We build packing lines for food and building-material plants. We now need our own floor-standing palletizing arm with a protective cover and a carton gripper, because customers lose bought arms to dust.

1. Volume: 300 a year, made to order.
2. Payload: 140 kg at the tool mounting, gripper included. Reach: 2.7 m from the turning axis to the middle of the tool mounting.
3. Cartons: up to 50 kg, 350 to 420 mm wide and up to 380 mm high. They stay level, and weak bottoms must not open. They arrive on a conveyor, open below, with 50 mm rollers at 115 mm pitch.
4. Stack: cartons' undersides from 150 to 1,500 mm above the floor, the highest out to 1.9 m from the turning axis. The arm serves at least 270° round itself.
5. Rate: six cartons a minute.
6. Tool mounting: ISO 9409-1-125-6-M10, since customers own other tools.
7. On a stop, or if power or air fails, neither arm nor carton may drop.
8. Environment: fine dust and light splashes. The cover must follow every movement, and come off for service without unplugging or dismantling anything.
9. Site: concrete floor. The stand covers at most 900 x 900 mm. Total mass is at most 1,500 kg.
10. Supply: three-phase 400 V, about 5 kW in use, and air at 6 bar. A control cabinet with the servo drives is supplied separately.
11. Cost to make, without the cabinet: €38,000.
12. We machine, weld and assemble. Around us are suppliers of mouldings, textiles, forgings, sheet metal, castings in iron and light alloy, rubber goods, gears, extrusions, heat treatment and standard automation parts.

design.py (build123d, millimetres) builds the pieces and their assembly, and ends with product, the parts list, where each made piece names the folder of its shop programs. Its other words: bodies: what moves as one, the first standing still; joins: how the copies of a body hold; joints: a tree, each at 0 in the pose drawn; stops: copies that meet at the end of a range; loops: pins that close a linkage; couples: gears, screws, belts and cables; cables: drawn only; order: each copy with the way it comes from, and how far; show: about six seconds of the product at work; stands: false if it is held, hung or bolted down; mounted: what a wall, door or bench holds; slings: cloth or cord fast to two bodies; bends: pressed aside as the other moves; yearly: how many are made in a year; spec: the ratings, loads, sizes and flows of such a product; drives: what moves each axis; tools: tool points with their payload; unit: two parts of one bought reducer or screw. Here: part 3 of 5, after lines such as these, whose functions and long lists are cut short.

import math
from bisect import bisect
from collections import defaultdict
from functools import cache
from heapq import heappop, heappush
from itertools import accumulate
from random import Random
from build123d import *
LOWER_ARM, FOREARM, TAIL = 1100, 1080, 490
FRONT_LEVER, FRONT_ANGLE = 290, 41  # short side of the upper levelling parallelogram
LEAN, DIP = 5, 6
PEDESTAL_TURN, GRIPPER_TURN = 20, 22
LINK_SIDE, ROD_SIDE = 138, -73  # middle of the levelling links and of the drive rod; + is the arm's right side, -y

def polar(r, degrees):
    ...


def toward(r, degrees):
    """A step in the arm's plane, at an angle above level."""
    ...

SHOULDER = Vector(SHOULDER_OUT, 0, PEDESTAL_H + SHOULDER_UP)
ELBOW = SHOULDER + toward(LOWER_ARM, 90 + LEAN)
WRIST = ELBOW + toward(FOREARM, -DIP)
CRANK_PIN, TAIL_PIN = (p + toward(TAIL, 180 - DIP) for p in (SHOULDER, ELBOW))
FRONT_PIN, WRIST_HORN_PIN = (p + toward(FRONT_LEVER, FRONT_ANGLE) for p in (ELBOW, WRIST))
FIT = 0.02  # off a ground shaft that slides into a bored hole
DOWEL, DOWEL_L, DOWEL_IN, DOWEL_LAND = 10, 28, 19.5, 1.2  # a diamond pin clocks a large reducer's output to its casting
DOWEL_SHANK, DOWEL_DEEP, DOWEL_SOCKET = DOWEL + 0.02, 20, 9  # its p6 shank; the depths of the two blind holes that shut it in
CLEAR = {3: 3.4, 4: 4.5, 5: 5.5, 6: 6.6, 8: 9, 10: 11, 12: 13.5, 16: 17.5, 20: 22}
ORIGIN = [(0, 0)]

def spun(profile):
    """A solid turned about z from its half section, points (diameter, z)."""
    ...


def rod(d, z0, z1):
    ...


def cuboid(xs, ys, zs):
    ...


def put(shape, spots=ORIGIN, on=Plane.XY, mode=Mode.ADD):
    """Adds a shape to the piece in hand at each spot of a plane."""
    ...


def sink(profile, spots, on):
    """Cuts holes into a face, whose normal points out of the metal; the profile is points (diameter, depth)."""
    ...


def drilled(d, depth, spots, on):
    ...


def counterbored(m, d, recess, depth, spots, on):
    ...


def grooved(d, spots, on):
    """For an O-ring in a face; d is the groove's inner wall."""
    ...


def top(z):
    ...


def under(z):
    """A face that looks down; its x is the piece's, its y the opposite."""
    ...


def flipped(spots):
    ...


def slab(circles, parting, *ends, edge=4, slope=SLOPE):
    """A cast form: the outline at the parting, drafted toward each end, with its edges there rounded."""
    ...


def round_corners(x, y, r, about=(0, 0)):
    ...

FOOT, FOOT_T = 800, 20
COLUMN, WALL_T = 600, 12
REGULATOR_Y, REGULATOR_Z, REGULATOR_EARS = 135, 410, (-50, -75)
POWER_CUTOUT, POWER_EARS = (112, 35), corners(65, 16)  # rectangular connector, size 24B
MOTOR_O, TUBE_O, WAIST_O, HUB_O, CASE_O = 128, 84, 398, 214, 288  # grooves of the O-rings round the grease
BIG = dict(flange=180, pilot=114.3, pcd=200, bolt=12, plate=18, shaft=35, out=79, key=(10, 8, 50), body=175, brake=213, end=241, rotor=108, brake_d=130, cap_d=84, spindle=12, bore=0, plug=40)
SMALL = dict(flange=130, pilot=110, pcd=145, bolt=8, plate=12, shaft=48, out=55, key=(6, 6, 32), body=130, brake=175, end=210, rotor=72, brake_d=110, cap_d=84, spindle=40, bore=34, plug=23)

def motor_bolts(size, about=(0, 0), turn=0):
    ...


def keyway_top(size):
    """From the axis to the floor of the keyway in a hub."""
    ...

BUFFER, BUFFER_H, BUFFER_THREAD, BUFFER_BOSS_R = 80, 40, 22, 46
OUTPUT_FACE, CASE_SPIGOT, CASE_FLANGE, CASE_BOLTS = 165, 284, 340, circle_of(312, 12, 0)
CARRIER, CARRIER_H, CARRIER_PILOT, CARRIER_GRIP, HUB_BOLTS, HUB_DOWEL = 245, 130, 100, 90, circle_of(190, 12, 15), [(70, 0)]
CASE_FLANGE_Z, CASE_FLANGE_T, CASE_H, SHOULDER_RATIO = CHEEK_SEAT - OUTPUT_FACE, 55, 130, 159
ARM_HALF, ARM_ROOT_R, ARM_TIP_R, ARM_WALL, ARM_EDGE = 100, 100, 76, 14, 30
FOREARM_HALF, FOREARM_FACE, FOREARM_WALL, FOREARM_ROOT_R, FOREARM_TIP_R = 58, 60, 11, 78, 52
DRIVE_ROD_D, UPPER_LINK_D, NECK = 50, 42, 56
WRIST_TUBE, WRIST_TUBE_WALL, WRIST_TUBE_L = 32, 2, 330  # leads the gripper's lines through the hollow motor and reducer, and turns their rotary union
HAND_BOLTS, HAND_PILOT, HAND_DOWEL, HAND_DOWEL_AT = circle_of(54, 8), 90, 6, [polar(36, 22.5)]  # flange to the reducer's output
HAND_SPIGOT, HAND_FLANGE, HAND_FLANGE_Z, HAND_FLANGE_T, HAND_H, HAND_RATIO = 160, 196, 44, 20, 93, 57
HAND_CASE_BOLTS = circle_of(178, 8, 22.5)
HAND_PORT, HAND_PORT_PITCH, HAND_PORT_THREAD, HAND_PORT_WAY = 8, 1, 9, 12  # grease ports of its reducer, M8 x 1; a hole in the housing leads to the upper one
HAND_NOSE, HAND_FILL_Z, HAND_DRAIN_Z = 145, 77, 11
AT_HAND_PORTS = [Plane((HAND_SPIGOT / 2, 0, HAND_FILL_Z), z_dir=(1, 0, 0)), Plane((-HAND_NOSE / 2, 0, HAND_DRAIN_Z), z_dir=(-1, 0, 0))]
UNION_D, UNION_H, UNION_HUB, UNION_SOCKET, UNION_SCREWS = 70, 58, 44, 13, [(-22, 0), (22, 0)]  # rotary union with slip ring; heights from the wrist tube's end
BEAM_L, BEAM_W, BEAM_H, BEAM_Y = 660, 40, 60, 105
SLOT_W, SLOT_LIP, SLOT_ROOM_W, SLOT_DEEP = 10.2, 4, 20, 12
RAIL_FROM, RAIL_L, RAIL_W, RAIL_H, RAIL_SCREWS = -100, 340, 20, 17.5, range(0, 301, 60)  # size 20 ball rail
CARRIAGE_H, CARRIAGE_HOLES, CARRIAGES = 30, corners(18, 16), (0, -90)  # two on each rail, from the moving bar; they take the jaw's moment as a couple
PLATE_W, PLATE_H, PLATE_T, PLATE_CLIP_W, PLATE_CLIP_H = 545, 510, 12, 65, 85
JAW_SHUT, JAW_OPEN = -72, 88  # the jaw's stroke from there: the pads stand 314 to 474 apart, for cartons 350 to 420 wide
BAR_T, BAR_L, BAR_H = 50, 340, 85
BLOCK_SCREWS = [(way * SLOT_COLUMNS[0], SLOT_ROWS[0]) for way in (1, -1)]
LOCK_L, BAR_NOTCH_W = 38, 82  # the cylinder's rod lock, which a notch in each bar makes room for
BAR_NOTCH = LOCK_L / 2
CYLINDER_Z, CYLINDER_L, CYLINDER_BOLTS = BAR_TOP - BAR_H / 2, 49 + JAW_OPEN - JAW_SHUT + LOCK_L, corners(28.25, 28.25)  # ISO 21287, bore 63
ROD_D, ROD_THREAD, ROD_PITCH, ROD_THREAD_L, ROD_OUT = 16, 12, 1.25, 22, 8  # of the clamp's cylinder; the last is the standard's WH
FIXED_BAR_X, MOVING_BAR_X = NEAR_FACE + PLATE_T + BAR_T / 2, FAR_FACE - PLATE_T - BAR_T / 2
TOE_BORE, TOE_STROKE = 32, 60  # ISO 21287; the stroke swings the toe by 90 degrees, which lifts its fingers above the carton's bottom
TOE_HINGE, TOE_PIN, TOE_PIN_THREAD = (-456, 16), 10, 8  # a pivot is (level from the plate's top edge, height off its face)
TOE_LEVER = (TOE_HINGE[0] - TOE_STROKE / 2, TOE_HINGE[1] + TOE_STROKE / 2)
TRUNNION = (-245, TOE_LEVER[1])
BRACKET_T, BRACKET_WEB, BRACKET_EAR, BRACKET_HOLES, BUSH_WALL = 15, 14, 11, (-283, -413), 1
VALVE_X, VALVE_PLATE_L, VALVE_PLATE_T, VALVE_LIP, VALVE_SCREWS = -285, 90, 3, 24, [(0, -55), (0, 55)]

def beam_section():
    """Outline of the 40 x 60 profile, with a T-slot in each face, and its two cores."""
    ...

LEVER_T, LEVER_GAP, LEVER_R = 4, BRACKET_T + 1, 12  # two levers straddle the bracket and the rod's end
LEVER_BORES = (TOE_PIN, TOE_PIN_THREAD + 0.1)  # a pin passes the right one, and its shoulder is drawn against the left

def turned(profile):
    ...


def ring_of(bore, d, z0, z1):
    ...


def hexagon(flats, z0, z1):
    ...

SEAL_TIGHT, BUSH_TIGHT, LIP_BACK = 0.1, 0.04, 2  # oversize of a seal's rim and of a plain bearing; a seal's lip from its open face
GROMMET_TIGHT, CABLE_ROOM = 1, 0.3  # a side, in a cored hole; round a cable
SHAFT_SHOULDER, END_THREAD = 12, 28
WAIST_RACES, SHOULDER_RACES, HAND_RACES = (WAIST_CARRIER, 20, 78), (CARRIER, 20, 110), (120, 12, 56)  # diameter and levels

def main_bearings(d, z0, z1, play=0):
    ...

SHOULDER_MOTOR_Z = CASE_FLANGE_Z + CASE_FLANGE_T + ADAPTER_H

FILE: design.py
def make_shoulder_case():
    d, high = CASE_SPIGOT - FIT, CASE_FLANGE_Z + CASE_FLANGE_T
    with BuildPart() as case:
        add(spun([(CARRIER + 0.4, 8), (d, 8), (d, CASE_FLANGE_Z), (CASE_FLANGE, CASE_FLANGE_Z), (CASE_FLANGE, high), (d, high), (d, CASE_H), (CARRIER + 0.4, CASE_H)]))
        add(main_bearings(*SHOULDER_RACES, play=0.1), mode=Mode.SUBTRACT)
        drilled(CLEAR[12], CASE_FLANGE_T, CASE_BOLTS, top(high))
        grooved(CASE_O, ORIGIN, top(high))
    return case.part


INPUT_GEAR_END = -BIG["out"] - 40  # where the end screw bears, from the motor's flange
HAND_INPUT, HAND_INPUT_END, SET_SCREW = 60, -70, 6
AT_SET_SCREW = Plane((-HAND_INPUT / 2, 0, -22), z_dir=(-1, 0, 0))


def make_input_gear():
    """Comes with its reducer; in the motor's frame. Its teeth aren't drawn."""
    d, w, floor = BIG["shaft"], BIG["key"][0], -BIG["out"] - 1
    with BuildPart() as gear:
        add(spun([(CLEAR[12], INPUT_GEAR_END), (d - 2, INPUT_GEAR_END), (d - 2, floor - 6), (50, floor - 6), (50, -SHAFT_SHOULDER), (d + FIT, -SHAFT_SHOULDER), (d + FIT, floor), (CLEAR[12], floor)]))
        add(cuboid((0, keyway_top(BIG)), (-w / 2, w / 2), (floor, 0)), mode=Mode.SUBTRACT)
    return gear.part


def make_hand_input():
    """The hollow one of axis 4, keyed and locked by a set screw."""
    w = SMALL["key"][0]
    with BuildPart() as gear:
        add(spun(ring_of(SMALL["shaft"] + FIT, HAND_INPUT, HAND_INPUT_END, -SHAFT_SHOULDER)))
        add(cuboid((0, keyway_top(SMALL)), (-w / 2, w / 2), (HAND_INPUT_END, 0)), mode=Mode.SUBTRACT)
        drilled(SET_SCREW, SET_SCREW + 1, ORIGIN, AT_SET_SCREW)
    return gear.part


def make_hand_carrier():
    with BuildPart() as carrier:
        add(spun([(WRIST_TUBE + 0.2, -4), (HAND_PILOT - FIT, -4), (HAND_PILOT - FIT, 0), (120, 0), (120, 66), (HAND_INPUT + 2, 66), (HAND_INPUT + 2, 22), (WRIST_TUBE + 0.2, 22)]))
        add(main_bearings(*HAND_RACES))
        drilled(10, 20, HAND_BOLTS, under(-4))
        drilled(HAND_DOWEL + 0.05, 10, flipped(HAND_DOWEL_AT), under(-4))
    return carrier.part


def make_hand_case():
    """A gearhead with its own motor flange."""
    low, d = HAND_FLANGE_Z - HAND_FLANGE_T, HAND_SPIGOT - FIT
    with BuildPart() as case:
        add(spun([(120.4, 4), (HAND_NOSE, 4), (HAND_NOSE, low), (HAND_FLANGE, low), (HAND_FLANGE, HAND_FLANGE_Z), (d, HAND_FLANGE_Z), (d, HAND_H), (SMALL["pilot"], HAND_H), (SMALL["pilot"], HAND_H - 5), (HAND_INPUT + 2, HAND_H - 5), (HAND_INPUT + 2, 66.2), (120.4, 66.2)]))
        add(main_bearings(*HAND_RACES, play=0.1), mode=Mode.SUBTRACT)
        drilled(CLEAR[8], HAND_FLANGE_T, HAND_CASE_BOLTS, top(HAND_FLANGE_Z))
        drilled(8, 18, motor_bolts(SMALL), top(HAND_H))
        for on, inside in zip(AT_HAND_PORTS, (HAND_INPUT, HAND_RACES[0] - 4)):
            sink([(HAND_PORT, 0), (HAND_PORT, HAND_PORT_THREAD), (HAND_PORT - HAND_PORT_PITCH, HAND_PORT_THREAD), (HAND_PORT - HAND_PORT_PITCH, abs(on.origin.X) - inside / 2)], ORIGIN, on)
    return case.part


UNION_PORTS = [Plane((*polar(46, 220), z), z_dir=polar(1, 220)) for z in (20, 44)]  # mouths of its cable gland and its air fitting
UNION_RINGS, AT_UNION_SCREW = 40, Plane((UNION_HUB / 2, 0, -UNION_SOCKET / 2), z_dir=(1, 0, 0))


def make_union_rotor():
    """Its hub sits on the wrist tube's end, z = 0; the gripper's lines hang from it."""
    with BuildPart() as rotor:
        add(spun([(WRIST_TUBE + 0.1, -UNION_SOCKET), (UNION_HUB, -UNION_SOCKET), (UNION_HUB, 5), (30, 5), (30, 12), (UNION_RINGS, 12), (UNION_RINGS, 42), (0, 42), (0, 0), (WRIST_TUBE + 0.1, 0)]))
        drilled(SET_SCREW, SET_SCREW + 1, ORIGIN, AT_UNION_SCREW)
    return rotor.part


def make_union_case():
    with BuildPart() as case:
        add(spun([(30.1, 6), (UNION_D, 6), (UNION_D, UNION_H - 1), (UNION_D - 2, UNION_H), (0, UNION_H), (0, 42.1), (UNION_RINGS, 42.1), (UNION_RINGS, 11.9), (30.1, 11.9)]))
        for port in UNION_PORTS:
            put(rod(16, -15, 0), on=port)
        drilled(5, 10, UNION_SCREWS, top(UNION_H))
    return case.part


def make_buffer(height):
    return turned([(0, -16), (12, -16), (12, 0), (BUFFER, 0), (BUFFER, height - 2), (BUFFER - 4, height), (0, height)])


def make_dowel(d, length):
    return turned([(0, 0), (0.8 * d, 0), (d, 0.1 * d), (d, length - 0.1 * d), (0.8 * d, length), (0, length)])


def make_diamond_pin():
    """Its head bears on two lands only, and is relieved along x, toward the pilot that centres the reducer."""
    with BuildPart() as pin:
        with BuildSketch(top(DOWEL_IN)):
            half = [(DOWEL_LAND / 2, -DOWEL / 2), (0.4 * DOWEL, 0), (DOWEL_LAND / 2, DOWEL / 2)]
            Polygon(*half, *[(-x, -y) for x, y in half], align=None)
        extrude(amount=DOWEL_L - DOWEL_IN)
        add(make_dowel(DOWEL, DOWEL_L), mode=Mode.INTERSECT)
        add(spun([(0, 0), (DOWEL - 2, 0), (DOWEL_SHANK, 1), (DOWEL_SHANK, DOWEL_IN), (0, DOWEL_IN)]))
    return pin.part


LUG_T, LUG_END = 1.5, (0, -22, 4)


def make_earth_lug():
    with BuildPart() as lug:
        add(spun(ring_of(6.4, 12, 0, LUG_T)))
        add(cuboid((-3, 3), (-14, -4), (0, LUG_T)))
        put(rod(7.5, -12, 0), on=Plane(LUG_END, z_dir=(0, -1, 0)))
    return lug.part


def make_receptacle(m, outer):
    """Its flange lies on z = 0, with the panel thread below and the coupling thread above."""
    return turned([(0, -14), (m, -14), (m, 0), (outer + 4, 0), (outer + 4, 4), (outer, 4), (outer, 18), (0, 18)])


POWER_SHELL, POWER_FLANGE_T, POWER_SHELL_H, POWER_BACK = (120, 43), 4, 27, 35
HOOD_H, HOOD_OUTLET = 60, (-POWER_SHELL[0] / 2 - 30, 0, POWER_SHELL_H + 33)


def make_power_receptacle():
    """Its flange lies on z = 0; a cover shuts in the contacts behind the plate."""
    with BuildPart() as receptacle:
        for size, z0, z1 in (((POWER_CUTOUT[0] - 1, POWER_CUTOUT[1] - 1), -POWER_BACK, 0), ((140, POWER_SHELL[1]), 0, POWER_FLANGE_T), (POWER_SHELL, POWER_FLANGE_T, POWER_SHELL_H)):
            with BuildSketch(top(z0)):
                RectangleRounded(*size, 4)
            extrude(amount=z1 - z0)
        drilled(CLEAR[4], POWER_FLANGE_T, POWER_EARS, top(POWER_FLANGE_T))
    return receptacle.part


def make_power_hood():
    """With its side gland, and the levers that lock it to the receptacle."""
    with BuildPart() as hood:
        with BuildSketch(top(POWER_SHELL_H)):
            RectangleRounded(*POWER_SHELL, 4)
        extrude(amount=HOOD_H)
        fillet(hood.edges().group_by(Axis.Z)[-1], 3)
        put(spun([(0, -40), (40, -40), (40, -8), (32, 0), (0, 0)]), on=Plane(HOOD_OUTLET, z_dir=(-1, 0, 0)))
        put(cuboid((-8, 8), (-POWER_SHELL[1] / 2 - 3, POWER_SHELL[1] / 2 + 3), (POWER_SHELL_H, POWER_SHELL_H + 20)), [(-22, 0), (22, 0)])
    return hood.part


FLOOR_PLUG_Z, FLOOR_PLUG_DROP, GLAND_THREAD, GLAND_GRIP = 36, 55, 30, 12
OUTLET = Plane((0, -FLOOR_PLUG_DROP, FLOOR_PLUG_Z + 1), z_dir=(0, -1, 0))  # the end of the plug's neck


def make_floor_plug():
    with BuildPart() as plug:
        add(spun([(40, 0), (47, 0), (47, 20), (36, 22), (36, FLOOR_PLUG_Z + 15), (28, FLOOR_PLUG_Z + 19), (0, FLOOR_PLUG_Z + 19), (0, 15), (40, 15)]))
        put(rod(GLAND_THREAD, -FLOOR_PLUG_DROP, 0), on=OUTLET)
    return plug.part


def make_gland():
    """The nut that squeezes the plug's clamping insert onto a floor cable."""
    with BuildPart() as gland:
        add(hexagon(34, -GLAND_GRIP, 2))
        add(spun([(0, 2), (33, 2), (31, 7), (26, 10), (0, 10)]))
        add(rod(GLAND_THREAD, -GLAND_GRIP, 0), mode=Mode.SUBTRACT)
        add(rod(22.4, 0, 10), mode=Mode.SUBTRACT)
    return gland.part


REGULATOR, REGULATOR_OUT, GAUGE_SEAT = 56, 38, 68  # its body; its axis and its gauge from the wall
AT_BOWL = Plane((0, 0, REGULATOR_OUT), z_dir=(0, -1, 0))


DUMP_OUT = 30  # the dump valve's ports from the wall


def wall_bracket():
    add(cuboid((min(REGULATOR_EARS) - 9, 20), (-12, 12), (0, 3)))
    add(cuboid((-20, 20), (-12, 12), (3, 12)))
    drilled(CLEAR[6], 3, [(x, 0) for x in REGULATOR_EARS], top(3))


def make_dump_valve():
    """Lets the air out of the robot's supply when its coil drops, or by its lockable knob."""
    with BuildPart() as valve:
        wall_bracket()
        add(cuboid((-REGULATOR / 2, REGULATOR / 2), (-25, 25), (10, 2 * DUMP_OUT - 10)))
        put(rod(20, -42, 42), on=Plane((0, 0, DUMP_OUT), z_dir=(1, 0, 0)))
        add(rod(26, DUMP_OUT, 2 * DUMP_OUT + 4))
    return valve.part


def make_regulator():
    """z = 0 is the wall, y is up."""
    with BuildPart() as regulator:
        wall_bracket()
        add(cuboid((-REGULATOR / 2, REGULATOR / 2), (-25, 25), (10, 10 + REGULATOR)))
        put(spun([(0, 25), (44, 25), (44, 34), (38, 36), (34, 62), (0, 62)]), on=Plane((0, 0, REGULATOR_OUT), z_dir=(0, 1, 0)))
        put(rod(20, -42, 42), on=Plane((0, 0, REGULATOR_OUT), z_dir=(1, 0, 0)))
        add(spun([(0, 66), (46, 66), (46, 86), (40, 86), (40, GAUGE_SEAT), (0, GAUGE_SEAT)]))
        drilled(10, 10, ORIGIN, top(GAUGE_SEAT))
        put(rod(46, 25, 37), on=AT_BOWL)
    return regulator.part


def make_gauge():
    return turned([(0, GAUGE_SEAT - 8), (10, GAUGE_SEAT - 8), (10, GAUGE_SEAT), (39.6, GAUGE_SEAT), (39.6, 85), (0, 85)])


def make_regulator_bowl():
    with BuildPart() as bowl:
        put(spun([(46, 25), (52, 25), (52, 95), (40, 108), (14, 110), (14, 122), (0, 122), (0, 106), (37, 104), (46, 93)]), on=AT_BOWL)
    return bowl.part

def make_rail():
    with BuildPart() as rail:
        add(cuboid((-20, RAIL_L - 20), (-RAIL_W / 2, RAIL_W / 2), (-RAIL_H, 0)))
        put(cuboid((-20, RAIL_L), (-2, 2), (-11, -6)), [(0, -RAIL_W / 2), (0, RAIL_W / 2)], mode=Mode.SUBTRACT)
        counterbored(5, 9.5, 8.5, RAIL_H, [(x, 0) for x in RAIL_SCREWS], under(-RAIL_H))
    return rail.part


def make_carriage():
    with BuildPart() as carriage:
        add(cuboid((-38, 38), (-22, 22), (-CARRIAGE_H, -4.6)))
        add(cuboid((-38, 38), (-RAIL_W / 2 - 0.05, RAIL_W / 2 + 0.05), (-RAIL_H - 0.05, 0)), mode=Mode.SUBTRACT)
        put(cuboid((-38, 38), (-1.9, 1.9), (-10.95, -6.05)), [(0, -RAIL_W / 2), (0, RAIL_W / 2)])
        drilled(5, 7, CARRIAGE_HOLES, under(-CARRIAGE_H))
    return carriage.part


NUT_BODY, NUT_NOSE = 7.6, 3.5


def make_t_nut(m):
    """z = 0 bears on the slot's lips."""
    with BuildPart() as nut:
        add(cuboid((-10, 10), (0.3 - SLOT_ROOM_W / 2, SLOT_ROOM_W / 2 - 0.3), (-NUT_BODY, 0)))
        add(cuboid((-10, 10), (0.2 - SLOT_W / 2, SLOT_W / 2 - 0.2), (0, NUT_NOSE)))
        drilled(m, NUT_BODY + NUT_NOSE, ORIGIN, top(NUT_NOSE))
    return nut.part


def make_beam_cap():
    with BuildPart() as cap:
        with BuildSketch(Plane.YZ):
            RectangleRounded(BEAM_W, BEAM_H, 3)
        extrude(amount=4)
        for core in beam_section()[1]:
            tight = [(u + math.copysign(SEAL_TIGHT / 2, u), v) for u, v in core]
            extrude(Plane.YZ * Face(Wire.make_polygon(tight)), amount=10, dir=(-1, 0, 0))
    return cap.part


PISTON_T, PISTON_FROM, CYLINDER_W = 19, 15, 76  # the bore starts that far from the rear face
CYLINDER_PORTS, FITTING_H, ELBOW_REACH = (8, CYLINDER_L - LOCK_L - 8, CYLINDER_L - LOCK_L / 2), 10, 14  # push-in fittings: two with throttles, the first an elbow, and the lock's


def compact_cylinder(width, length, bore, stroke, rod_d=ROD_D):
    """The barrel; z = 0 is its rear face."""
    add(slab(round_corners(width / 2, width / 2, 8), 0, length, edge=0, slope=0))
    add(rod(bore, PISTON_FROM, PISTON_FROM + PISTON_T + stroke), mode=Mode.SUBTRACT)
    drilled(rod_d + 0.1, PISTON_FROM + 1, ORIGIN, top(length))


def make_clamp_cylinder():
    """Springs clamp the rod in the lock at its front end; air, or the button on its side, frees it."""
    with BuildPart() as cylinder:
        compact_cylinder(CYLINDER_W, CYLINDER_L, 63, JAW_OPEN - JAW_SHUT)
        drilled(ROD_D + 0.1, LOCK_L, ORIGIN, top(CYLINDER_L - PISTON_FROM))
        put(rod(12, 0, 4), [(0, CYLINDER_PORTS[2])], Plane.YZ.offset(CYLINDER_W / 2))
        put(rod(12, CYLINDER_PORTS[0], CYLINDER_PORTS[0] + ELBOW_REACH), [(0, CYLINDER_W / 2 + FITTING_H / 2)])
        drilled(8, 17, CYLINDER_BOLTS, under(0))
        put(rod(14, 0, FITTING_H), [(0, -z) for z in CYLINDER_PORTS], Plane((0, CYLINDER_W / 2, 0), x_dir=(1, 0, 0), z_dir=(0, 1, 0)))
    return cylinder.part


ROD_TO_BAR, ROD_SHOULDER = MOVING_BAR_X - FIXED_BAR_X - BAR_T + 2 * BAR_NOTCH, CYLINDER_L + ROD_OUT - JAW_SHUT


def make_clamp_piston():
    z, end = PISTON_FROM - JAW_SHUT, ROD_SHOULDER + ROD_THREAD_L
    return turned([(0, z), (62.9, z), (62.9, z + PISTON_T), (ROD_D, z + PISTON_T), (ROD_D, ROD_SHOULDER), (ROD_THREAD, ROD_SHOULDER), (ROD_THREAD, end), (0, end)])


TOE_BODY_W, TOE_BODY_L, TRUNNION_BACK, TRUNNION_T = 45, 44 + TOE_STROKE, 22, 10  # the clevis's pin behind the barrel, and its flange
AT_TOE_ROD = Plane((0, TRUNNION[0] - TRUNNION_BACK, PLATE_T + TRUNNION[1]), x_dir=(1, 0, 0), z_dir=(0, -1, 0))  # on the barrel's rear face, in the near plate's frame
TOE_ROD_D, TOE_ROD_END, TOE_ROD_THREAD, TOE_EYE = 12, TOE_BODY_L + 7 + TOE_STROKE, 19, AT_TOE_ROD.origin.Y - TOE_LEVER[0]
TOE_PORTS, ROD_END_L, ROD_END_THREAD = [(8, TOE_BODY_W / 2 + 8, -12), (TOE_BODY_W / 2 + 8, 0, TOE_BODY_L - 28)], 43, 20  # mouths of its two elbows; the rod end's shank


def make_toe_cylinder():
    """With its rear clevis."""
    with BuildPart() as cylinder:
        compact_cylinder(TOE_BODY_W, TOE_BODY_L, TOE_BORE, TOE_STROKE, TOE_ROD_D)
        add(slab(round_corners(TOE_BODY_W / 2, TOE_BODY_W / 2, 8), 0, -TRUNNION_T, edge=0, slope=0))
        for x, bore in zip((LEVER_GAP / 2, -LEVER_GAP / 2 - LEVER_T), LEVER_BORES):
            put(slab([(0, -TRUNNION_BACK, BRACKET_EAR), (0, 0, BRACKET_EAR + 3)], x, x + LEVER_T, edge=0, slope=0), on=Plane.YZ)
            drilled(bore, LEVER_T, [(0, -TRUNNION_BACK)], Plane.YZ.offset(x + LEVER_T))
        for (x, y, z), way in zip(TOE_PORTS, ((0, 1, 0), (1, 0, 0))):
            put(rod(13, z, z + 27), [(x, y)])
            put(rod(10, -9, 0), on=Plane((x, y, z + 20), z_dir=way))
    return cylinder.part


def make_toe_piston():
    z, end = PISTON_FROM + TOE_STROKE, TOE_ROD_END + TOE_ROD_THREAD
    return turned([(0, z), (TOE_BORE - 0.1, z), (TOE_BORE - 0.1, z + PISTON_T), (TOE_ROD_D, z + PISTON_T), (TOE_ROD_D, TOE_ROD_END), (10, TOE_ROD_END), (10, end), (0, end)])


def make_rod_end():
    """ISO 8139, with a female thread; its eye lies along x."""
    with BuildPart() as end:
        put(rod(28, -7, 7), on=Plane.YZ)
        add(spun([(0, -ROD_END_L), (15, -ROD_END_L), (15, -22), (12, -18), (12, 0), (0, 0)]))
        put(rod(TOE_PIN, -7, 7), on=Plane.YZ, mode=Mode.SUBTRACT)
        drilled(10, ROD_END_THREAD, ORIGIN, under(-ROD_END_L))
    return end.part


def make_shoulder_screw(length):
    """ISO 7379; z = 0 is its shoulder."""
    with BuildPart() as screw:
        add(spun([(0, -13), (8, -13), (8, 0), (TOE_PIN - 0.04, 0), (TOE_PIN - 0.04, length), (16, length), (16, length + 7), (0, length + 7)]))
        add(hexagon(5, length + 3, length + 7), mode=Mode.SUBTRACT)
    return screw.part


def make_plain_bearing(bore):
    return turned(ring_of(bore + 0.02, bore + 2 * BUSH_WALL + BUSH_TIGHT, 0, BRACKET_T))


TWIN_H, TWIN_PITCH, LEAD_PITCH = 27, 20, 29  # between the gripper's two lines, and between motor 1's


def make_twin_clamp(bundle, pitch):
    """DIN 3015-3; it hangs under z = 0."""
    with BuildPart() as clamp:
        add(cuboid((-15, 15), (2 - pitch, pitch - 2), (-TWIN_H, 0)))
        for (_, _, d), y in zip(bundle, (-pitch / 2, pitch / 2)):
            drilled(d + CABLE_ROOM, 30, [(y, -TWIN_H / 2)], Plane.YZ.offset(15))
        drilled(CLEAR[6], TWIN_H, ORIGIN, top(0))
    return clamp.part


SWITCH_AT, BLEED_AT, SWITCH_FACE = (-18, -40), (20, -40), -54


def make_valve_island():
    """Two 5/3 valves, the 3/2 valve of the rod lock, a pressure switch and a bleed button on a manifold; z = 0 is its top."""
    with BuildPart() as island:
        add(cuboid((-40, 35), (-72, 72), (-16, 0)))
        for ys in ((-37, -10), (-9, 9), (10, 37)):
            add(cuboid((-40, 35), ys, (-56, -16)))
        put(rod(14, 0, 12), [(-20, -8), (20, -8)], Plane.YZ.offset(35))
        put(rod(16, SWITCH_FACE, -40), [SWITCH_AT, BLEED_AT], Plane.YZ)
        drilled(5, 12, VALVE_SCREWS, top(0))
    return island.part


def make_valve_coil():
    with BuildPart() as coil:
        add(cuboid((-38, 30), (37, 68), (-52, -20)))
    return coil.part


HOSES, HOSE_Z = (0, 30), PLATE_T + 11


def make_hose_clamp():
    """In the near plate's frame."""
    with BuildPart() as clamp:
        add(cuboid((-47, 47), (-32, 12), (PLATE_T, PLATE_T + 22)))
        fillet(clamp.edges().filter_by(Axis.Y).group_by(Axis.Z)[-1], 3)
        put(rod(8.4, -20, 50), [(x, 0) for x in HOSES], on=Plane((0, 0, HOSE_Z), x_dir=(1, 0, 0), z_dir=(0, -1, 0)), mode=Mode.SUBTRACT)
        counterbored(5, 10, 2, 22, BLOCK_SCREWS, top(PLATE_T + 22))
    return clamp.part


# ---------------------------------------------------------------- suit
# A cover is a stack of bands. A band is (props, rows, fold, wander): the cloth is drawn round the props (x, y, z, r)
# at its upper edge, and lies in that many rows of creases, fold deep, which wander by so many rows.
CLOTH = 1  # coated polyester with its hems and lining, as one thickness
LAP = 20  # width of a hook-and-loop cuff or closure
SLIT, CLOSURE_T = 0.4, 1.5  # each cover opens along a slit, which its closure lies over
SEAM_TAPE, SEAM_TAPE_T = 12, 1  # lies over a seam between two panels
STEEPEST = 0.8  # rise of a crease over its run
TUCK_LAYERS = [0, 6, 9, 15, 18]  # how far the plies of two tucks lie off their cuff


def leaning(origin, tilt):
    """The frame of a cover: x forward and raised by tilt, y across the arm."""
    return Plane(origin, x_dir=toward(1, tilt), z_dir=toward(1, 90 + tilt))


def lying(origin, angle):
    """The frame of a sleeve: z along its link, which points at that angle; y across the arm."""
    return Plane(origin, x_dir=toward(1, angle - 90), z_dir=toward(1, angle))


def girth(props, count, seam=0):
    """Points round the props, starting at the seam's bearing."""
    fine = []
    for k in range(361):
        c, s = polar(1, seam + k)
        x, y, z, r = max(props, key=lambda p: p[0] * c + p[1] * s + p[3])
        fine.append(Vector(x + r * c, y + r * s, z))
    steps = [(b - a).length for a, b in zip(fine, fine[1:])]
    run = [0, *accumulate(0.65 * step / sum(steps) + 0.35 / 360 for step in steps)]
    spots = [(bisect(run, k / count) - 1, k / count) for k in range(count)]
    return [fine[i] + (fine[i + 1] - fine[i]) * ((s - run[i]) / (run[i + 1] - run[i])) for i, s in spots]


def between(knots, u):
    """The values that the knots (u, value, ...) give at u, on straight lines."""
    k = min(bisect([knot[0] for knot in knots], u), len(knots) - 1)
    return [p + (q - p) * (u - knots[k - 1][0]) / (knots[k][0] - knots[k - 1][0]) for p, q in zip(knots[k - 1][1:], knots[k][1:])]


def crease_lines(many, count, wander, knots, chance):
    """For each crease of a band, its share of the band's height all the way round.
    knots (share of the way round, sag of the low creases, sag of the high ones): 0 where the cloth hangs from a prop, 1 where it sags most."""
    drift, lines = chance.uniform(0, 7), []
    for j in range(1, many):
        beat, jog, line = chance.choice((2, 3, 4, 5)), chance.uniform(0, 7), []
        for k in range(count):
            a = 2 * math.pi * k / count
            t = (j + 0.28 * math.sin(beat * a + jog)) / many
            t += wander / many * math.sin(math.pi * t) * math.asin(math.sin(3 * a + drift + 2 * t)) / (math.pi / 2)
            if knots:
                deep, shallow = between(knots, k / count)
                sag = deep + (shallow - deep) * min(max(2.5 * t - 1.2, 0), 1)
                t = sag * t**1.2 + (1 - sag) * (1 - (1 - t) * (0.16 + 0.84 * (1 - t) ** 7))
            line.append(t)
        lines.append(line)
    return list(zip(*map(sorted, zip(*lines))))


def drape(bands, count, seam=0, swag=None, seed=1):
    """Rows of points from the first band's edge to the last; the cloth lies flat along its seam. swag: {band: knots}."""
    chance, edges = Random(seed), [girth(band[0], count, seam) for band in bands]
    rows = [edges[0]]
    for n, (low, high, (_, many, fold, wander)) in enumerate(zip(edges, edges[1:], bands[1:]), 1):
        knots = (swag or {}).get(n)
        lines = crease_lines(many, count, wander, knots, chance)
        flat = [low, *[[p + (q - p) * t for p, q, t in zip(low, high, line)] for line in lines], high]
        slack = [min(0.25 + 1.6 * max(between(knots, k / count)), 1) if knots else 1 for k in range(count)]
        for j, (below, row, above) in enumerate(zip(flat, flat[1:], flat[2:]), 1):
            phase, beat, raised = chance.uniform(0, 7), chance.choice((2, 3, 4, 5)), []
            for k, p in enumerate(row):
                along = (row[(k + 1) % count] - row[k - 1]).normalized()
                room = min(along.cross(q[k] - p).length for q in (below, above))
                ridge = min(max(0.6 + 0.6 * math.sin(beat * 2 * math.pi * k / count + phase), 0), 1) * (1 if j % 2 else 0.08) * (k > 0)
                level = low[(k + 1) % count] - low[k - 1] + high[(k + 1) % count] - high[k - 1]
                raised.append(p + level.cross(high[k] - low[k]).normalized() * (ridge * min(fold, STEEPEST * room) * slack[k]))
            rows.append(raised)
        rows.append(high)
    return [[tuple(p) for p in row] for row in rows]


def rims(facets):
    """The open edges of a cover, as closed loops."""
    sides = {(f[k - 1], f[k]) for f in facets for k in range(len(f))}
    after, loops = {a: b for a, b in sorted(sides) if (b, a) not in sides}, []
    while after:
        loops.append([next(iter(after))])
        while (p := after.pop(loops[-1][-1])) != loops[-1][0]:
            loops[-1].append(p)
    return loops


def stitch(a, b, way):
    """Facets between two loops that run anticlockwise about a way, by the stitches that are shortest seen along it."""
    seen = {p: tuple(Plane((0, 0, 0), z_dir=way).to_local_coords(Vector(p)))[:2] for p in a + b}

    def cost(facet):
        (x0, y0), (x1, y1), (x2, y2) = (seen[p] for p in facet)
        doubled_back = max((y1 - y0) * (x2 - x0) - (x1 - x0) * (y2 - y0), 0)
        return math.dist(seen[facet[0]], seen[facet[2]]) + math.dist(seen[facet[1]], seen[facet[2]]) + doubled_back

    i, j = min(((i, j) for i in range(len(a)) for j in range(len(b))), key=lambda k: math.dist(seen[a[k[0]]], seen[b[k[1]]]))
    a, b, best = a[i:] + a[: i + 1], b[j:] + b[: j + 1], {(0, 0): (0, [])}
    for i, j in [(i, j) for i in range(len(a)) for j in range(len(b))][1:]:
        steps = [(best[last], f) for last, f in (((i - 1, j), (a[i - 1], a[i], b[j])), ((i, j - 1), (b[j], b[j - 1], a[i]))) if last in best]
        best[i, j] = min((total + cost(f), facets + [f]) for (total, facets), f in steps)
    return best[i, j][1]


def cuff(props, count, start, end, sleeve, cover, way, seam=0, tucks=()):
    """The rows of a cuff that lies on a sleeve's end from start to end along the cover's axis way, in the cover's frame.
    Behind it the cloth is turned into the cover and out again, as deep as each of tucks says; a tuck pays out twice its depth."""
    axis, way, inner = cover.to_local_coords(cover.origin + sleeve.z_dir), Vector(way), girth(at_level(0, props), count, seam)
    normals = [(inner[k] - inner[k - 1]).cross(Vector(0, 0, 1)).normalized() for k in range(count)]

    def row(layer, at):
        outer = [p + (m + n) * ((CLOTH + layer) / (1 + m.dot(n))) for p, m, n in zip(inner, normals, normals[1:] + normals[:1])]
        loop = [cover.to_local_coords(sleeve.from_local_coords(p)) for p in outer]
        return [tuple(p + axis * ((at - p.dot(way)) / axis.dot(way))) for p in (loop if axis.dot(way) * (end - start) > 0 else loop[::-1])]

    turns = [at for deep in tucks for at in (start + math.copysign(deep, start - end), start)]
    folds = [row(layer, at) for k, at in enumerate(turns) for layer in TUCK_LAYERS[k : k + 2]]
    return (folds[::-1] or [row(0, start)]) + [row(0, end)]


def tube_of(rows):
    cells = [(a[k - 1], a[k], b[k], b[k - 1]) for a, b in zip(rows, rows[1:]) for k in range(len(a))]
    return [f for a, b, c, d in cells for f in ([(a, b, c), (a, c, d)] if math.dist(a, c) < math.dist(b, d) else [(a, b, d), (b, c, d)])]


def cover(rows, cuffs=(), roof=0):
    """The inner face of a cover as flat facets; a roof of so many rings closes its last row.
    Each of cuffs is (its rows, margin, depth): the cover is cut away under it by so much, and a gusset is sewn in."""
    crown = sum(map(Vector, rows[-1]), Vector(0, 0, 6 * len(rows[-1]))) / len(rows[-1])
    rows = rows + [[tuple(Vector(p) + (crown - p) * (k / roof)) for p in rows[-1]] for k in range(1, roof)]
    facets = tube_of(rows) + [(rows[-1][k - 1], rows[-1][k], tuple(crown)) for k in range(len(rows[-1])) if roof]
    for leg, margin, depth in cuffs:
        root, way = leg[0], (Vector(leg[-1][0]) - leg[-2][0]).normalized()
        walls = [(Vector(p), (Vector(q) - p).cross(way).normalized()) for p, q in zip(root, root[1:] + root[:1])]
        cut = {p for p in {p for f in facets for p in f} if (walls[0][0] - p).dot(way) < depth and all((at - p).dot(n) > -margin for at, n in walls)}
        hole = [f for f in facets if cut.intersection(f)]
        facets = [f for f in facets if not cut.intersection(f)] + stitch(max(rims(hole), key=len), root, way) + tube_of(leg)
    return facets


def square_to(loop):
    """Which of x, y and z is the same all round an open edge."""
    return min(range(3), key=lambda i: max(p[i] for p in loop) - min(p[i] for p in loop))


def outward(facets):
    """At each point of a cover, the step through cloth 1 thick."""
    normals = defaultdict(list)
    for f in facets:
        for k in range(3):
            u, v = Vector(f[k - 2]) - Vector(f[k]), Vector(f[k - 1]) - Vector(f[k])
            normals[f[k]].append((u.cross(v).normalized(), u.get_angle(v)))
    steps = {}
    for p, around in normals.items():
        mean = sum((n * angle for n, angle in around), Vector()) / sum(angle for _, angle in around)
        out = mean / max(mean.length**2, 0.6)
        for n, _ in around * 4 * any(n.dot(out) < 0.7 for n, _ in around):  # a sharp crease keeps its thickness
            out += n * max(0.7 - n.dot(out), 0)
            out *= min(1.42 / out.length, 1)
        steps[p] = out
    for loop in rims(facets):
        steps.update({p: Vector(*(v * (i != square_to(loop)) for i, v in enumerate(steps[p]))) for p in loop})
    return steps


def neighbours(facets):
    beside = defaultdict(set)
    for f in facets:
        for p in f:
            beside[p] |= set(f) - {p}
    return beside


def seam_of(facets, start):
    """The slit that lets a cover be wrapped round its links, each point with its neighbours: from the edge at start to every other opening.
    It crosses the cuffs, and never runs along their roots."""
    beside, loops = neighbours(facets), [set(loop) for loop in rims(facets)]
    edges = set.union(*loops)
    seam = {min(edges, key=lambda p: math.dist(p, start))}
    roots = {q for loop in loops if not loop & seam for p in loop for q in beside[p]} - edges
    while shut := {p for loop in loops if not loop & seam for p in loop}:
        ways, seen = [(0, [p]) for p in sorted(seam - edges or seam)], edges - shut - seam
        while ways[0][1][-1] not in shut:
            far, way = heappop(ways)
            for q in beside[way[-1]] - edges - seam | beside[way[-1]] & shut:
                if way[-1] not in seen and beside[q] & seam <= {way[-1]} and not {q, way[-1]} <= roots:
                    heappush(ways, (far + math.dist(way[-1], q), way + [q]))
            seen.add(way[-1])
        seam.update(ways[0][1])
    return {p: beside[p] & seam for p in seam}


def parted(facets, steps, seam, width):
    """The facets of a strip so wide along the seam, and the rest; the new points get their steps."""
    strip, rest = [], []
    for f in facets:
        near, far = [], []
        for a, b in zip(f, f[1:] + f[:1]):
            (near if a in seam else far).append(a)
            if (a in seam) != (b in seam):
                p, q = (a, b) if a in seam else (b, a)
                run = Vector(q) - p
                share = min(width / 2 / max(run.cross((Vector(r) - p).normalized()).length for r in seam[p]), 0.9)
                cut = tuple(run * share + p)
                steps[cut] = steps[p] + (steps[q] - steps[p]) * share
                near, far = near + [cut], far + [cut]
        strip, rest = strip + [near] * bool(near), rest + [far] * bool(far)
    return strip, rest


def faceted(facets):
    return Solid(Shell([Face(Wire.make_polygon([tuple(p) for p in f])) for f in facets]))


def ply(layer, steps, levels):
    """Some of a cover's facets as a solid, between two levels above its inner face."""
    inner, outer = ({p: steps[p] * level + p for f in layer for p in f} for level in levels)
    edges = [f for loop in rims(layer) for f in tube_of([[face[p] for p in loop] for face in (inner, outer)])]
    return faceted([[inner[p] for p in f[::-1]] for f in layer] + [[outer[p] for p in f] for f in layer] + edges)


def sewn(facets, closure, start=None, bare=None):
    """A cover's cloth, or the closure over its slit, which begins at start or on the flat seam. A sleeve is bare between two levels; beyond them a cuff holds it shut."""
    steps = outward(facets)
    strip, rest = parted(facets, steps, seam_of(facets, start or facets[0][1]), LAP if closure else SLIT)
    with BuildPart() as cloth:
        add(ply(strip, steps, (CLOTH, CLOTH + CLOSURE_T)) if closure else ply(rest, steps, (0, CLOTH)), clean=False)
        if closure and bare:
            add(cuboid((-400, 400), (-400, 400), bare), clean=False, mode=Mode.INTERSECT)
    return cloth.part


def make_seam_tape(facets, ends):
    """Follows a cover's creases from one end to the other, as near the straight line as they allow."""
    beside, steps = neighbours(facets), outward(facets)
    start, end = (min(beside, key=lambda p: math.dist(p, q)) for q in ends)
    line, ways, seen = (Vector(end) - start).normalized(), [(0, [start])], set()
    while ways[0][1][-1] != end:
        far, way = heappop(ways)
        if way[-1] not in seen:
            for q in beside[way[-1]]:
                heappush(ways, (far + (Vector(q) - way[-1]).cross(line).length, way + [q]))
        seen.add(way[-1])
    seam = set(ways[0][1])
    strip, _ = parted(facets, steps, {p: beside[p] & seam for p in seam}, SEAM_TAPE)
    with BuildPart() as tape:
        add(ply(strip, steps, (CLOTH, CLOTH + SEAM_TAPE_T)), clean=False)
    return tape.part


ARM_FACETS, ROD_FACETS, FOREARM_FACETS = 48, 12, 24
ROD_SEAM = 180 / ROD_FACETS
SNUG = 0.01  # between cloth and what it lies on


def hung_on(d, r):
    """The prop for a sleeve of radius r whose -x side lies on the tie round a shank."""
    return [(polar(r, ROD_SEAM)[0] - d / 2 - CLOTH - SNUG, 0, r)]


def laid_on(rows, at, r, off, ease=SNUG):
    """The rows with a patch of radius r drawn flat, so far off a point on the arm's left side; the cloth round it follows over the width ease."""
    x, y, z = at
    pull = lambda p: min(max(1 - (math.hypot(p[0] - x, p[2] - z) - r) / ease, 0), 1) * (p[1] > 0)
    return [[(p[0], p[1] + (y + off + SNUG - p[1]) * pull(p), p[2]) for p in row] for row in rows]


def pushed(rows, *dents):
    """The rows with bulges and dents, each (middle, reach, step)."""
    share = lambda p, middle, reach: math.cos(min(math.dist(p, middle) / reach, 1) * math.pi / 2) ** 2
    return [[tuple(sum((Vector(step) * share(p, middle, reach) for middle, reach, step in dents), Vector(p))) for p in row] for row in rows]


def gathered(row, deep):
    return [tuple(Vector(p) + (Vector(p) - row[k - 1]).normalized().cross(Vector(0, 0, -deep * (k % 2)))) for k, p in enumerate(row)]


def at_level(z, props):
    return [(x, y, z, r) for x, y, r in props]


def sloping(z, angle, props):
    return [(x, y, z + x * math.tan(math.radians(angle)), r) for x, y, r in props]


SKIRT_TILT = 10  # the hem hangs lowest at the rear
AT_SKIRT, AT_ARM_SLEEVE = leaning(SHOULDER, SKIRT_TILT), leaning(SHOULDER, LEAN)
AT_ROD_SLEEVE, AT_LINK_SLEEVE = leaning(CRANK_PIN + Vector(0, -ROD_SIDE, 0), LEAN), lying(FRONT_PIN + Vector(0, -LINK_SIDE, 0), -DIP)
AT_ELBOW_HOOD, AT_WRIST_HOOD = leaning(ELBOW, -DIP), leaning(WRIST, -DIP)
AT_FOREARM_SLEEVE, AT_TAIL_HOOD = lying(ELBOW, -DIP), lying(ELBOW, 180 - DIP)

# the sleeves' ends, as props (x, y, r); a cuff lies on the same props
ARM_FOOT = [(62, -62, 48), (66, 66, 42), (-66, 66, 42), (-250, -136, 35)]
ARM_NECK = [(66, -66, 46), (106, 58, 44), (-72, 67, 36), (-232, -124, 36), (-210, -166, 36)]  # it lies close on the arm's left cheek
ROD_FOOT, ROD_HEAD, ROD_NECK, LINK_END = [(-62, 0, 38), (-34, -14, 42), (-34, 14, 42), (-4, 0, 33)], hung_on(DRIVE_ROD_D, 33), [(2, 0, 35)], hung_on(UPPER_LINK_D, 30)
FOREARM_ROOT = [(-46, -26, 44), (-62, FOREARM_HALF + CLOTH - 28 + SNUG, 28), (105, FOREARM_HALF + CLOTH - 76 + SNUG, 76)]
FOREARM_TIP = [(-34, -34, 30), (-34, 34, 30), (70, -4, 66)]
TAIL_ROOT = [(38, -26, 23), (38, 26, 23), (-52, 4, 52)]
ARM_SEAM = 130  # bearing of the lower arm sleeve's closure
COLLAR, HOOD_FOOT, HOOD_FRONT, HOOD_REAR, WRIST_REAR, TAIL_CUFF = 315, -385, 420, -290, -235, -120  # where the covers lap
SKIRT_HEM, WRIST_HEM = -628, -215
# The hoods' spare cloth lies in tucks behind their cuffs, which the joints draw out towards the ends of their ranges. The tucks' depths
BOOT_TUCKS, ARM_TUCKS, FOREARM_TUCKS, ROD_TUCKS, WRIST_TUCKS, LINK_TUCKS = [90, 90], [200], [150], [45], [130, 130], [100]
LINK_BARE = 55  # the upper link shows between the elbow hood and its sleeve
LINK_SLEEVE_ENDS = [x - polar(FRONT_LEVER, FRONT_ANGLE + DIP)[0] for x in (HOOD_FRONT + LINK_BARE, FOREARM + WRIST_REAR + LAP)]
LINK_SLEEVE_TIP = FOREARM - 135  # the sleeve runs on under the wrist hood, whose cuff slides on it
SKIRT_TAIL = BIG["end"] + 10  # where the skirt passes the left motor's end
ARM_TIE, ROD_TIE, FOREARM_TIE = COLLAR - 83, LOWER_ARM - 155, HOOD_FRONT - LAP + 2  # where the ties begin along their links
HOOD_PAD, HOOD_PAD_T, HOOD_PATCH, HOOD_PAD_AT = 70, 6, 90, (150, ARM_HALF, -115)  # the pad at the foot of the wrist's left ear, and its patch
SKIRT_GATHER, WRIST_GATHER = 12, 8  # depth of the gathers that elastic and drawcord make in the hems
SKIRT_TAPE, ARM_TAPE, ELBOW_TAPE = [(-790, -170, -555), (-740, -150, -250)], [(-205, -160, 335), (-185, -165, 630)], [(60, -240, -290), (40, -265, 30)]  # the ends of their seams


@cache
def skirt():
    hem = [(-375, 0, 438), (-535, 30, 335), (-250, -150, 335), (66, -225, 66), (66, 200, 60)]
    shoulders = [(-708, 175, 215, 58), (-660, 50, 255, 50), (-335, -300, 185, 50), (-50, -545, 105, 34), (14, -548, 92, 32), (190, -280, 40, 40), (190, 215, 30, 50), (45, 520, 45, 74), (-50, 520, 65, 74)]
    ledge = [(-680, 170, 296, 44), (-620, 50, 284, 42), (-325, -300, 228, 42), (-40, -548, 146, 24), (20, -550, 136, 24), (192, -285, 130, 32), (185, 215, 146, 46), (20, 490, 125, 48), (-50, 490, 135, 48)]
    bands = [
        (at_level(SKIRT_HEM, hem), 0, 0, 0),
        (at_level(SKIRT_HEM + LAP, hem), 1, 0, 0),
        (at_level(-555, [(-365, 0, 448), (-525, 30, 345), (-240, -150, 342), (84, -235, 64), (96, 212, 58)]), 3, 12, 0.4),
        (shoulders, 20, 46, 0.3),
        (ledge, 3, 6, 0.2),
        ([(-240, -145, 226, 52), (-110, -285, 200, 50), (135, -275, 166, 48), (115, 130, 180, 50), (-20, 170, 194, 44), (-70, 130, 212, 50)], 12, 2, 0.2),
        ([(-232, -138, 262, 44), (-30, -220, 262, 40), (125, -258, 240, 42), (110, 96, 235, 44), (0, 112, 244, 40), (-46, 68, 250, 48)], 4, 12, 0.8),  # the hump over the shoulder
        ([(-228, -138, 282, 42), (30, -165, 292, 26), (110, -205, 268, 30), (100, 72, 278, 46), (-42, 68, 282, 46)], 2, 4, 0.2),
    ]
    swag = [(0, 0.4, 0.4), (0.05, 0, 0), (0.1, 0, 0), (0.19, 1, 1), (0.28, 0.78, 0), (0.35, 0.46, 0.8), (0.44, 0, 0), (0.5, 0, 0), (0.65, 0.9, 0.8), (0.79, 0, 0), (0.83, 0, 0), (0.94, 1, 0.9), (1, 0.4, 0.4)]
    round_the_motor = [((-120, -520, -110), 260, (-10, -45, 0)), ((50, -510, -30), 170, (22, -40, 0)), ((50, -430, -290), 230, (-18, 22, 0))]
    rows = laid_on(pushed(drape(bands, 76, seam=ARM_SEAM, seed=3, swag={3: swag}), *round_the_motor), (0, OUTPUT_FACE + SHOULDER_MOTOR_Z, 0), 110, SKIRT_TAIL, ease=70)
    cuffs = [
        (cuff(ARM_FOOT, ARM_FACETS, COLLAR - LAP, COLLAR, AT_ARM_SLEEVE, AT_SKIRT, (0, 0, 1), ARM_SEAM), -20, 150),
        (cuff(ROD_FOOT, ROD_FACETS, COLLAR - LAP, COLLAR, AT_ROD_SLEEVE, AT_SKIRT, (0, 0, 1), ROD_SEAM, BOOT_TUCKS), -4, 150),
    ]
    return cover([gathered(row, SKIRT_GATHER) for row in rows[:2]] + rows[2:], cuffs, roof=1)


@cache
def arm_sleeve():
    neck = LOWER_ARM + HOOD_FOOT
    bands = [
        (at_level(COLLAR - 75, ARM_FOOT), 0, 0, 0),
        (at_level(COLLAR - 65, ARM_FOOT), 1, 0, 0),
        (at_level(COLLAR - 50, ARM_FOOT), 1, 0, 0),
        (sloping(COLLAR + 28, SKIRT_TILT - LEAN, ARM_FOOT), 1, 0, 0),
        (at_level(480, [(64, -64, 44), (64, 64, 44), (-64, 64, 44), (-239, -136, 33)]), 14, 13, 0.7),
        (sloping(neck - 20, -DIP - LEAN, ARM_NECK), 8, 14, 0.6),
        (at_level(neck + 70, ARM_NECK), 1, 0, 0),
    ]
    swag = [(0, 0.5, 0.5), (0.18, 0, 0), (0.3, 0, 0), (0.55, 1, 1), (1, 0.5, 0.5)]
    return cover(laid_on(drape(bands, ARM_FACETS, seam=ARM_SEAM, seed=5, swag={5: swag}), (0, ARM_HALF, COLLAR - 110), 58, CLOTH))


@cache
def rod_sleeve():
    bands = [
        (at_level(156, [(-90, 10, 58), (-32, -18, 68), (-36, 22, 70), (-2, -2, 62)]), 0, 0, 0),  # the boot slants back, and laps over the skirt's cuff
        ([(-82, 10, 190, 50), (-28, -20, 232, 54), (-28, 22, 232, 52), (22, -14, 278, 46)], 4, 9, 0.4),
        ([(-30, 8, 295, 36), (14, -6, 362, 36)], 6, 10, 0.6),
        (at_level(385, [(2, 0, 33)]), 1, 0, 0),
        (at_level(ROD_TIE - 20, [(0, 0, 33)]), 36, 9, 0.6),
        (at_level(ROD_TIE - 2, ROD_HEAD), 1, 0, 0),
        (at_level(ROD_TIE + LAP, ROD_HEAD), 1, 0, 0),
        (at_level(ROD_TIE + LAP + 4, ROD_NECK), 1, 0, 0),
        (at_level(LOWER_ARM + TAIL_CUFF + 30, ROD_NECK), 1, 0, 0),
    ]
    return cover(drape(bands, ROD_FACETS, ROD_SEAM, seed=7))


@cache
def forearm_sleeve():
    end = FOREARM + WRIST_REAR + LAP
    bands = [
        (at_level(HOOD_FRONT - LAP, FOREARM_ROOT), 0, 0, 0),
        (at_level(HOOD_FRONT + 5, FOREARM_ROOT), 1, 0, 0),
        ([(-36, -34, 720, 32), (-36, 34, 720, 32), (105, -14, 640, 80)], 18, 15, 1.8),
        (at_level(end - LAP - 5, FOREARM_TIP), 6, 12, 1.2),
        (at_level(end, FOREARM_TIP), 1, 0, 0),
    ]
    return cover(drape(bands, FOREARM_FACETS, seed=2))


@cache
def link_sleeve():
    start, end = LINK_SLEEVE_ENDS
    bands = [
        (at_level(start, LINK_END), 0, 0, 0),
        (at_level(start + LAP + 5, LINK_END), 1, 0, 0),
        (at_level(start + 70, [(-12, 0, 30), (8, 0, 32)]), 2, 4, 0.3),
        (at_level(end - 70, [(-22, 0, 28), (2, 0, 31)]), 10, 6, 1.5),
        (at_level(end - LAP - 5, LINK_END), 2, 4, 0.3),
        (at_level(LINK_SLEEVE_TIP, LINK_END), 1, 0, 0),
    ]
    return cover(drape(bands, ROD_FACETS, ROD_SEAM, seed=4))


@cache
def elbow_hood():
    bands = [
        ([(-172, -126, -335, 50), (-148, -168, -335, 50), (0, 68, -335, 58), (170, 72, -338, 57), (195, 20, -335, 60), (175, -125, -350, 66)], 0, 0, 0),
        ([(-186, -128, -265, 50), (-164, -172, -265, 50), (-16, 68, -265, 58), (165, 72, -250, 58), (300, 10, -228, 84), (255, -160, -245, 82), (-20, -185, -260, 52)], 4, 12, 0.8),
        ([(-208, -190, -15, 52), (-224, -134, -10, 48), (-125, 26, 0, 48), (-46, 72, 10, 58), (305, 55, 40, 70), (284, -190, 70, 68), (30, -215, 20, 50)], 10, 20, 0.6),
        ([(-208, -196, 20, 50), (-226, -120, 28, 34), (-150, 22, 70, 36), (-16, 76, 76, 48), (310, 28, 108, 54), (295, -200, 135, 50), (40, -222, 62, 40)], 2, 6, 0.3),  # the ledge
        ([(-228, -206, 42, 28), (-238, -106, 64, 20), (-120, -70, 84, 24), (0, -70, 92, 30), (320, -60, 125, 40), (300, -185, 150, 40), (150, -206, 100, 26)], 2, 2, 0.2),
        ([(-222, -210, 102, 22), (-222, -118, 102, 22), (-80, -212, 160, 18), (190, -112, 250, 24), (335, -140, 236, 30), (228, -212, 240, 24), (170, -214, 250, 20)], 3, 0, 0),  # the triangle's cap
        ([(-195, -197, 116, 14), (-195, -122, 114, 12), (-80, -204, 170, 10), (185, -112, 266, 14), (230, -125, 266, 14), (215, -206, 264, 14), (170, -206, 266, 14)], 1, 0, 0),
        ([(-20, -185, 204, 12), (185, -135, 270, 12), (205, -190, 270, 12)], 1, 0, 0),
    ]
    swag = [(0, 0.5, 0.5), (0.14, 0, 0), (0.2, 0, 0), (0.32, 1, 1), (0.385, 0.3, 0), (0.47, 1, 0.8), (0.6, 0.5, 0.5), (1, 0.5, 0.5)]
    foot = cuff(ARM_NECK, ARM_FACETS, HOOD_FOOT + LAP, HOOD_FOOT, AT_ARM_SLEEVE, AT_ELBOW_HOOD, (0, 0, 1), ARM_SEAM, ARM_TUCKS)
    cuffs = [
        (cuff(FOREARM_ROOT, FOREARM_FACETS, HOOD_FRONT - LAP, HOOD_FRONT, AT_FOREARM_SLEEVE, AT_ELBOW_HOOD, (1, 0, 0), tucks=FOREARM_TUCKS), 4, 150),
        (cuff(LINK_END, ROD_FACETS, HOOD_FRONT - LAP, HOOD_FRONT, AT_LINK_SLEEVE, AT_ELBOW_HOOD, (1, 0, 0), ROD_SEAM), 4, 90),
        (cuff(TAIL_ROOT, FOREARM_FACETS, HOOD_REAR + LAP, HOOD_REAR, AT_TAIL_HOOD, AT_ELBOW_HOOD, (1, 0, 0)), 2, 130),
    ]
    return cover([row[::-1] for row in foot[::-1]] + drape(bands, ARM_FACETS, seam=ARM_SEAM, seed=6, swag={2: swag}), cuffs, roof=1)


@cache
def tail_hood():
    """It hugs the clevis, and its spare cloth stands over it in a peak."""
    bands = [
        (at_level(-HOOD_REAR - LAP, TAIL_ROOT), 0, 0, 0),
        (at_level(-HOOD_REAR + 2, TAIL_ROOT), 1, 0, 0),
        (at_level(TAIL - 170, [(58, -44, 18), (34, 116, 22), (8, 116, 22), (-54, 6, 50)]), 2, 3, 0.3),
        (at_level(TAIL - 75, [(62, -26, 18), (50, 118, 20), (-28, 118, 20), (-42, -16, 28)]), 4, 8, 1),
        (at_level(TAIL - 5, [(106, 24, 14), (96, 84, 14), (26, 126, 22), (-36, 124, 22), (-40, -24, 20), (42, -24, 20)]), 3, 5, 0.6),
        (at_level(TAIL + 32, [(122, 46, 12), (114, 84, 12), (22, 126, 20), (-28, 124, 20), (-30, -24, 18), (32, -24, 18)]), 1, 0, 0),
        (at_level(TAIL + 55, [(106, 66, 10), (84, 100, 10), (-8, 122, 15), (-10, -25, 15), (12, -25, 15)]), 1, 0, 0),
    ]
    rod = cuff(ROD_NECK, ROD_FACETS, TAIL_CUFF + LAP, TAIL_CUFF, AT_ROD_SLEEVE, AT_TAIL_HOOD, (1, 0, 0), ROD_SEAM, ROD_TUCKS)
    return cover(drape(bands, FOREARM_FACETS, seed=5), [(rod, 14, 100)], roof=1)


@cache
def wrist_hood():
    hem = [(120, 76, 34), (135, -84, 34), (362, -122, 30), (325, 78, 42)]
    bands = [
        (at_level(WRIST_HEM, hem), 0, 0, 0),
        (at_level(WRIST_HEM + LAP, hem), 1, 0, 0),
        ([(-30, 30, -160, 56), (-30, -45, -160, 56), (100, -92, -172, 30), (384, -150, -175, 18), (335, 78, -175, 42), (60, 100, -145, 30)], 2, 3, 0.3),
        ([(-52, 72, 0, 58), (-76, -80, 0, 56), (384, -162, -4, 16), (330, 70, -20, 40)], 10, 18, 0.6),  # the square nose
        ([(-48, 74, 56, 54), (-80, -84, 56, 46), (190, -132, 22, 24), (258, -104, 20, 22), (255, 45, 16, 40), (30, 90, 56, 36)], 2, 3, 0.2),
        ([(-40, 10, 100, 44), (-100, -130, 100, 30), (160, -146, 84, 22), (228, -126, 82, 20), (246, -84, 80, 22), (228, 20, 80, 40)], 1, 0, 0),
        ([(-100, -166, 166, 22), (-108, -90, 166, 22), (222, -160, 164, 18), (236, -84, 156, 22), (212, 8, 140, 42)], 1, 0, 0),
        ([(-72, -172, 212, 20), (-72, -106, 212, 20), (239, -167, 208, 14), (235, -57, 205, 18), (160, -60, 205, 18)], 1, 0, 0),
        ([(-44, -162, 258, 18), (-44, -114, 258, 18), (230, -166, 250, 14), (228, -58, 250, 17), (166, -60, 250, 16)], 1, 0, 0),
        ([(-14, -146, 276, 14), (52, -160, 286, 12), (200, -166, 264, 10), (200, -66, 264, 12)], 1, 0, 0),  # the horn's peak
    ]
    swag = [(0, 0.6, 0.6), (0.08, 0, 0), (0.2, 1, 1), (0.33, 0, 0), (0.48, 0.9, 0.9), (0.57, 1, 1), (0.66, 0, 0), (0.76, 1, 1), (0.88, 0.2, 0), (1, 0.6, 0.6)]
    cuffs = [
        (cuff(FOREARM_TIP, FOREARM_FACETS, WRIST_REAR + LAP, WRIST_REAR, AT_FOREARM_SLEEVE, AT_WRIST_HOOD, (1, 0, 0), tucks=WRIST_TUCKS), 4, 170),
        (cuff(LINK_END, ROD_FACETS, WRIST_REAR + LAP, WRIST_REAR, AT_LINK_SLEEVE, AT_WRIST_HOOD, (1, 0, 0), ROD_SEAM, LINK_TUCKS), 6, 170),
    ]
    rows = laid_on(drape(bands, 48, seed=7, swag={3: swag}), HOOD_PAD_AT, 70, HOOD_PAD_T, ease=5)
    return cover([gathered(row, WRIST_GATHER) for row in rows[:2]] + rows[2:], cuffs, roof=1)


def make_skirt(closure=False):
    return sewn(skirt(), closure, start=(130, 100, SKIRT_HEM))


def make_arm_sleeve(closure=False):
    return sewn(arm_sleeve(), closure, bare=(COLLAR, LOWER_ARM + HOOD_FOOT - 5))


def make_rod_sleeve(closure=False):
    return sewn(rod_sleeve(), closure, bare=(0, ROD_TIE - 5))


def make_forearm_sleeve(closure=False):
    return sewn(forearm_sleeve(), closure, bare=(HOOD_FRONT + 1, FOREARM + WRIST_REAR - 1))


def make_link_sleeve(closure=False):
    return sewn(link_sleeve(), closure, bare=(0, LINK_SLEEVE_ENDS[1] - LAP - 1))


def make_elbow_hood(closure=False):
    return sewn(elbow_hood(), closure, start=(190, 60, HOOD_FOOT))


def make_tail_hood(closure=False):
    return sewn(tail_hood(), closure, start=(-104, 0, -HOOD_REAR - LAP), bare=(1 - HOOD_REAR, TAIL + 100))

def make_wrist_hood(closure=False):
    return sewn(wrist_hood(), closure, start=(30, 0, WRIST_HEM))


def make_round_tie(d):
    """A hook-and-loop band that is sewn into a cover and wound round the link under it; it has the facets of its sleeve"""
    with BuildPart() as tie:
        with BuildSketch():
            RegularPolygon(d / 2 + CLOTH, ROD_FACETS, major_radius=False, rotation=ROD_SEAM)
            RegularPolygon(d / 2, ROD_FACETS, major_radius=False, rotation=ROD_SEAM, mode=Mode.SUBTRACT)
        extrude(amount=LAP)
    return tie.part


def make_skirt_tie():
    """Round the left motor's brake, with a tail to a round patch that is sewn into the skirt."""
    r, start = BIG["brake_d"] / 2, BIG["brake"] - LAP - 10
    with BuildPart() as tie:
        add(spun(ring_of(2 * r, 2 * (r + CLOTH), start, start + LAP)))
        add(cuboid((-LAP / 2, LAP / 2), (-r - 1.5 * CLOTH, -r - CLOTH / 2), (start, SKIRT_TAIL)))
        add(rod(2 * (r + 2 * CLOTH), SKIRT_TAIL - CLOTH, SKIRT_TAIL))
    return tie.part


def make_cast_tie(outline, half, edge, start):
    """The same round a cast link."""
    with BuildPart() as tie:
        add(slab([(x, y, r + CLOTH) for x, y, r in outline], 0, -half - CLOTH, half + CLOTH, edge=edge + CLOTH))
        add(cuboid((start, start + LAP), (-300, 300), (-300, 300)), mode=Mode.INTERSECT)
        add(slab(outline, 0, -half, half, edge=edge), mode=Mode.SUBTRACT)
    return tie.part


def make_hood_pad():
    """A hook-and-loop pad that keeps the wrist hood's hem at the foot of the housing."""
    return turned([(0, 0), (HOOD_PAD, 0), (HOOD_PAD, HOOD_PAD_T - CLOTH), (HOOD_PATCH, HOOD_PAD_T - CLOTH), (HOOD_PATCH, HOOD_PAD_T), (0, HOOD_PAD_T)])


# ---------------------------------------------------------------- where everything stands
def across(point, angle=0, side=0, way=1):
    """A frame on a pivot: x at that angle in the arm's plane, z to the arm's right (way 1) or left, side mm off its middle."""
    return Plane(point + Vector(0, -side, 0), x_dir=toward(1, angle), z_dir=(0, -way, 0)).location


def up(z):
    return Pos(0, 0, z)


def spread(frames, spots, z=0, turn=Rot(0, 0, 0)):
    return [frame * Pos(x, y, z) * turn for frame in frames for x, y in spots]


OVER = Rot(180, 0, 0)
ARM_ANGLE, CRANK_ANGLE = 90 + LEAN, 180 - DIP
FLOOR = Rot(0, 0, PEDESTAL_TURN)
WALLS = [FLOOR * Rot(0, 0, 90 * k) * Plane((WALL_T - COLUMN / 2, 0, FOOT_T), x_dir=(0, -1, 0), z_dir=(-1, 0, 0)).location for k in range(4)]
